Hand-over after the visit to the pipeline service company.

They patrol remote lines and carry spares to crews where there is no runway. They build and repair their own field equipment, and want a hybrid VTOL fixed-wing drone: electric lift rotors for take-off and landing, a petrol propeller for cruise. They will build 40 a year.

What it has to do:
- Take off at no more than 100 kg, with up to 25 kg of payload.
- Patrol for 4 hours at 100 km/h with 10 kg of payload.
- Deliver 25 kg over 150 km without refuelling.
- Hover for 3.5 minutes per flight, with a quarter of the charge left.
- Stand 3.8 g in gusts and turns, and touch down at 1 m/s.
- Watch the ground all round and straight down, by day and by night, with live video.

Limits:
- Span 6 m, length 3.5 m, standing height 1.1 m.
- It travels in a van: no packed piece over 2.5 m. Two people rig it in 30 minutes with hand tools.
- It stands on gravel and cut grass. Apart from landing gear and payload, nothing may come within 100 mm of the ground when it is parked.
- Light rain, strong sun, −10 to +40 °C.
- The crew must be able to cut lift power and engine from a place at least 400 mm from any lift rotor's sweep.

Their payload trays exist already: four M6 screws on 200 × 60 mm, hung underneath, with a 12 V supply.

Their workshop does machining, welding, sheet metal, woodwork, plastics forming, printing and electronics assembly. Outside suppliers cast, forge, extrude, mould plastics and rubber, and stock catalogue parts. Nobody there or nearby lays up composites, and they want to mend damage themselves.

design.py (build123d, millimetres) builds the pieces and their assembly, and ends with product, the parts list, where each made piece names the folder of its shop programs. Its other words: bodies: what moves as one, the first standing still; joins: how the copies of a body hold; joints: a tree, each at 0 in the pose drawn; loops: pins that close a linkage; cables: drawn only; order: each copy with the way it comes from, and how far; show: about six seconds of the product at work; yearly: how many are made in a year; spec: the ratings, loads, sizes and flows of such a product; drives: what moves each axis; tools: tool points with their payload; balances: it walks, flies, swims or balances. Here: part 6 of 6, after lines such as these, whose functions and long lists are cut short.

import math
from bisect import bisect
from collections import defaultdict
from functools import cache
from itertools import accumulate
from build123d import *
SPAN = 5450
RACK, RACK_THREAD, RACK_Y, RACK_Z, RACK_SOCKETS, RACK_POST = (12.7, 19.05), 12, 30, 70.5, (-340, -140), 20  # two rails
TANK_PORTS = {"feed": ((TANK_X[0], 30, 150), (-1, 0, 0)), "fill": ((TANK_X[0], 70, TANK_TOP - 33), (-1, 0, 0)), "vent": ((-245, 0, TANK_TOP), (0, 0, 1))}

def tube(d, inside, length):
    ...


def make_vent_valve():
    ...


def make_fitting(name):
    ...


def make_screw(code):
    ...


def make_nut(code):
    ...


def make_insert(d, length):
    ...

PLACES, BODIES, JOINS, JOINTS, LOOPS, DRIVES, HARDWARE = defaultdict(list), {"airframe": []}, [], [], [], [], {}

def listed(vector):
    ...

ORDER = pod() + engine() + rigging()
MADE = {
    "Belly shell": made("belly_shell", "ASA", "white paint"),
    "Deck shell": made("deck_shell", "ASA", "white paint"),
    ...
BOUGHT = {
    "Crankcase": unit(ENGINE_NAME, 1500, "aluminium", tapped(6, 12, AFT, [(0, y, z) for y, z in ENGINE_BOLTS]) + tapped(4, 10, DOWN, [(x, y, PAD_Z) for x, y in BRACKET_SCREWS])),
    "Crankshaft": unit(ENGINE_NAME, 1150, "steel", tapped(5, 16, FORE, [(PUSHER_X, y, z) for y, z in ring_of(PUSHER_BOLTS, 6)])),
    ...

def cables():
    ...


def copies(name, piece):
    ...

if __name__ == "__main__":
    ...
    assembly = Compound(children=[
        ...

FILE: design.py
        *copies("Vent valve", make_vent_valve()),  # Vent valve
        *copies("Payload plug", make_fitting("Payload plug")),  # Payload plug
        *copies("Breather", make_fitting("Breather")),  # Breather
        *copies("Tailplane dowel", tube(8, 0, 24)),  # Tailplane dowel
        *copies("Insert M4", make_insert(4, 6)),  # Insert M4
        *copies("Thin nut M6", make_nut("ISO4035 M6")),  # Thin nut M6
        *copies("Lock nut M3", make_nut("ISO10511 M3")),  # Lock nut M3
        *copies("Lock nut M5", make_nut("ISO7040 M5")),  # Lock nut M5
        *copies("Lock nut M6", make_nut("ISO7040 M6")),  # Lock nut M6
        *copies("Button screw M3x10", make_screw("ISO7380 M3x10")),  # Button screw M3x10
        *copies("Button screw M3x4", make_screw("ISO7380 M3x4")),  # Button screw M3x4
        *copies("Button screw M3x6", make_screw("ISO7380 M3x6")),  # Button screw M3x6
        *copies("Button screw M4x10", make_screw("ISO7380 M4x10")),  # Button screw M4x10
        *copies("Button screw M4x8", make_screw("ISO7380 M4x8")),  # Button screw M4x8
        *copies("Button screw M5x10", make_screw("ISO7380 M5x10")),  # Button screw M5x10
        *copies("Button screw M5x20", make_screw("ISO7380 M5x20")),  # Button screw M5x20
        *copies("Button screw M5x25", make_screw("ISO7380 M5x25")),  # Button screw M5x25
        *copies("Button screw M5x30", make_screw("ISO7380 M5x30")),  # Button screw M5x30
        *copies("Button screw M6x12", make_screw("ISO7380 M6x12")),  # Button screw M6x12
        *copies("Button screw M6x16", make_screw("ISO7380 M6x16")),  # Button screw M6x16
        *copies("Button screw M6x20", make_screw("ISO7380 M6x20")),  # Button screw M6x20
        *copies("Button screw M6x60", make_screw("ISO7380 M6x60")),  # Button screw M6x60
        *copies("Button screw M6x65", make_screw("ISO7380 M6x65")),  # Button screw M6x65
        *copies("Cap screw M2.5x6", make_screw("ISO4762 M2.5x6")),  # Cap screw M2.5x6
        *copies("Cap screw M2.5x8", make_screw("ISO4762 M2.5x8")),  # Cap screw M2.5x8
        *copies("Cap screw M3x10", make_screw("ISO4762 M3x10")),  # Cap screw M3x10
        *copies("Cap screw M3x16", make_screw("ISO4762 M3x16")),  # Cap screw M3x16
        *copies("Cap screw M4x16", make_screw("ISO4762 M4x16")),  # Cap screw M4x16
        *copies("Cap screw M5x16", make_screw("ISO4762 M5x16")),  # Cap screw M5x16
        *copies("Cap screw M5x40", make_screw("ISO4762 M5x40")),  # Cap screw M5x40
        *copies("Cap screw M5x45", make_screw("ISO4762 M5x45")),  # Cap screw M5x45
        *copies("Cap screw M5x60", make_screw("ISO4762 M5x60")),  # Cap screw M5x60
        *copies("Cap screw M6x16", make_screw("ISO4762 M6x16")),  # Cap screw M6x16
        *copies("Cap screw M6x20", make_screw("ISO4762 M6x20")),  # Cap screw M6x20
        *copies("Cap screw M8x30", make_screw("ISO4762 M8x30")),  # Cap screw M8x30
        *copies("Tapping screw 2.2x6.5", make_screw("TAPPING 2.2x6.5")),  # Tapping screw 2.2x6.5
        *copies("Tapping screw 2.2x9.5", make_screw("TAPPING 2.2x9.5")),  # Tapping screw 2.2x9.5
        *copies("Tapping screw 2.9x13", make_screw("TAPPING 2.9x13")),  # Tapping screw 2.9x13
        *copies("Tapping screw 2.9x9.5", make_screw("TAPPING 2.9x9.5")),  # Tapping screw 2.9x9.5
    ])

PAYLOAD, LOAD_FACTOR, PEAK_THRUST, TIP_LIFT = 25, 3.8, 392, 273  # kg, g, N a rotor, N on the outer 540 of a wing at that load factor
LEGS = [joint["name"] for joint in JOINTS if joint["name"].endswith("leg")]
ROTORS = [joint["name"] for joint in JOINTS if joint["name"].endswith("rotor")]


def tank_mouth(name):
    point, way = map(Vector, TANK_PORTS[name])
    return point + way * 10


def controls(roll, pitch, yaw):
    return {"port aileron": roll, "starboard aileron": -roll, "port elevator": pitch, "starboard elevator": pitch, "port rudder": yaw, "starboard rudder": -yaw}


product = {
    "name": "Hybrid VTOL fixed-wing drone",
    "yearly": 40,
    "balances": True,
    "pieces": MADE | BOUGHT,
    "bodies": BODIES,
    "joins": JOINS,
    "joints": JOINTS,
    "loops": LOOPS,
    "drives": DRIVES,
    "tools": [{"on": "Payload rack-1", "at": [sum(RACK_SOCKETS) / 2, 0, RACK_Z], "payload_kg": PAYLOAD}],
    "order": ORDER,
    # Lift rail, 89 V, 240 A in hover and 500 A at the peak: two 12S packs in series on 500 A plugs, 400 A fuse, contactor and boxed bus bars on 35 mm2. Each 200 A speed
    #   controller has a 125 A fuse of its own (60 A in hover) and a pair of 16 mm2 leads through the root and boom connectors; three more go to its stator (84 A in hover).
    #   Rotors are sensorless and brake electrically. A 20 A fuse feeds the starter driver from the bus bars; it cranks only on the autopilot's start line.
    #   The packs' gauges report charge, voltage, current and temperature on one isolated CAN bus, from pack to pack to the autopilot, which keeps the reserve for landing.
    # Service rail, 12 V, 11 A running and 20 A at the peak: the starter generator's regulator, and the backup battery that it floats and the master switch turns on.
    #   Both are fused on the power board, and so is each of these by itself: either boom with its rudder and elevator servo, either aileron, throttle, retracts, turret,
    #   data link, payload plug, ignition, contactor coil and the 5 V converter.
    # Commands: each speed controller and each servo has its own pulse line from the autopilot, and the retracts share one; a resistor in each keeps a short to that line.
    #   Servos, retracts and turret motors carry their own drivers and encoders. A serial lead joins autopilot and data link.
    # Sensor rail, 5 V, 2 A: the board's converter feeds the autopilot, and that the GNSS receiver, the pitot sensor and the rangefinder on its own ports.
    # Stops: the arming plug and the autopilot's transistor lie in series in the contactor's coil, so the lift rail goes live only by radio, with the crew clear, and either cuts it.
    #   The ignition switch and the autopilot's relay lie in series to the ignition box, which has the crank pickup's lead and two plug leads.
    # Fuel, in the yellow hoses, all behind the vapour wall: from the filler into the tank; from the pickup on its floor to the carburettor's pump; air from the mast
    #   under the belly, 100 below the exhausts, to the valve in the middle of the tank's roof.
    "cables": cables(),

    "show": [
        {"move": {**dict.fromkeys(LEGS, 90), **controls(20, 25, 25), "turret pan": -60, "turret tilt": 40}, "seconds": 1.5},
        {"move": {**dict.fromkeys(ROTORS, 720), **controls(-20, -25, -25)}, "seconds": 1.5},
        {"move": {**dict.fromkeys(ROTORS, 1800), **dict.fromkeys(LEGS, 0), **controls(0, 0, 0), "throttle": 75, "pusher": 720}, "seconds": 1.5, "steady": True},
        {"move": {"pusher": 2160, **controls(12, -10, 10), "turret pan": 120, "turret tilt": 85}, "seconds": 1.5, "steady": True},
    ],
    # Hover at 100 kg takes 245 N and 10 N m a rotor at 4,400 rpm, 21 kW in all, which the packs give for 3.8 minutes with a quarter left; 5,500 rpm lifts 1.6 times that.
    # Cruise at 100 km/h takes about 82 N, 3.4 kW and 2 kg of the tank's 11 kg an hour. It balances at x = -226, 17 from the rotors' middle and 84 ahead of the neutral point.
    "spec": {"size": [3050, SPAN, None], "grams": 63000, "volts": 89,
             "loads": [{"on": f"Propeller washer-{k + 1}", "newtons": PEAK_THRUST, "way": [0, 0, 1]} for k in range(len(ROTORS))]
             + [{"on": "Payload rack-1", "newtons": round(LOAD_FACTOR * 9.81 * PAYLOAD)}, {"on": "Panel rib G-1", "newtons": TIP_LIFT, "way": [0, 0, 1]}],
             "flows": [{"of": "petrol", "bar": 0.1, "in": listed(tank_mouth("fill")), "out": listed(tank_mouth("feed")), "bore": 3}]},
}
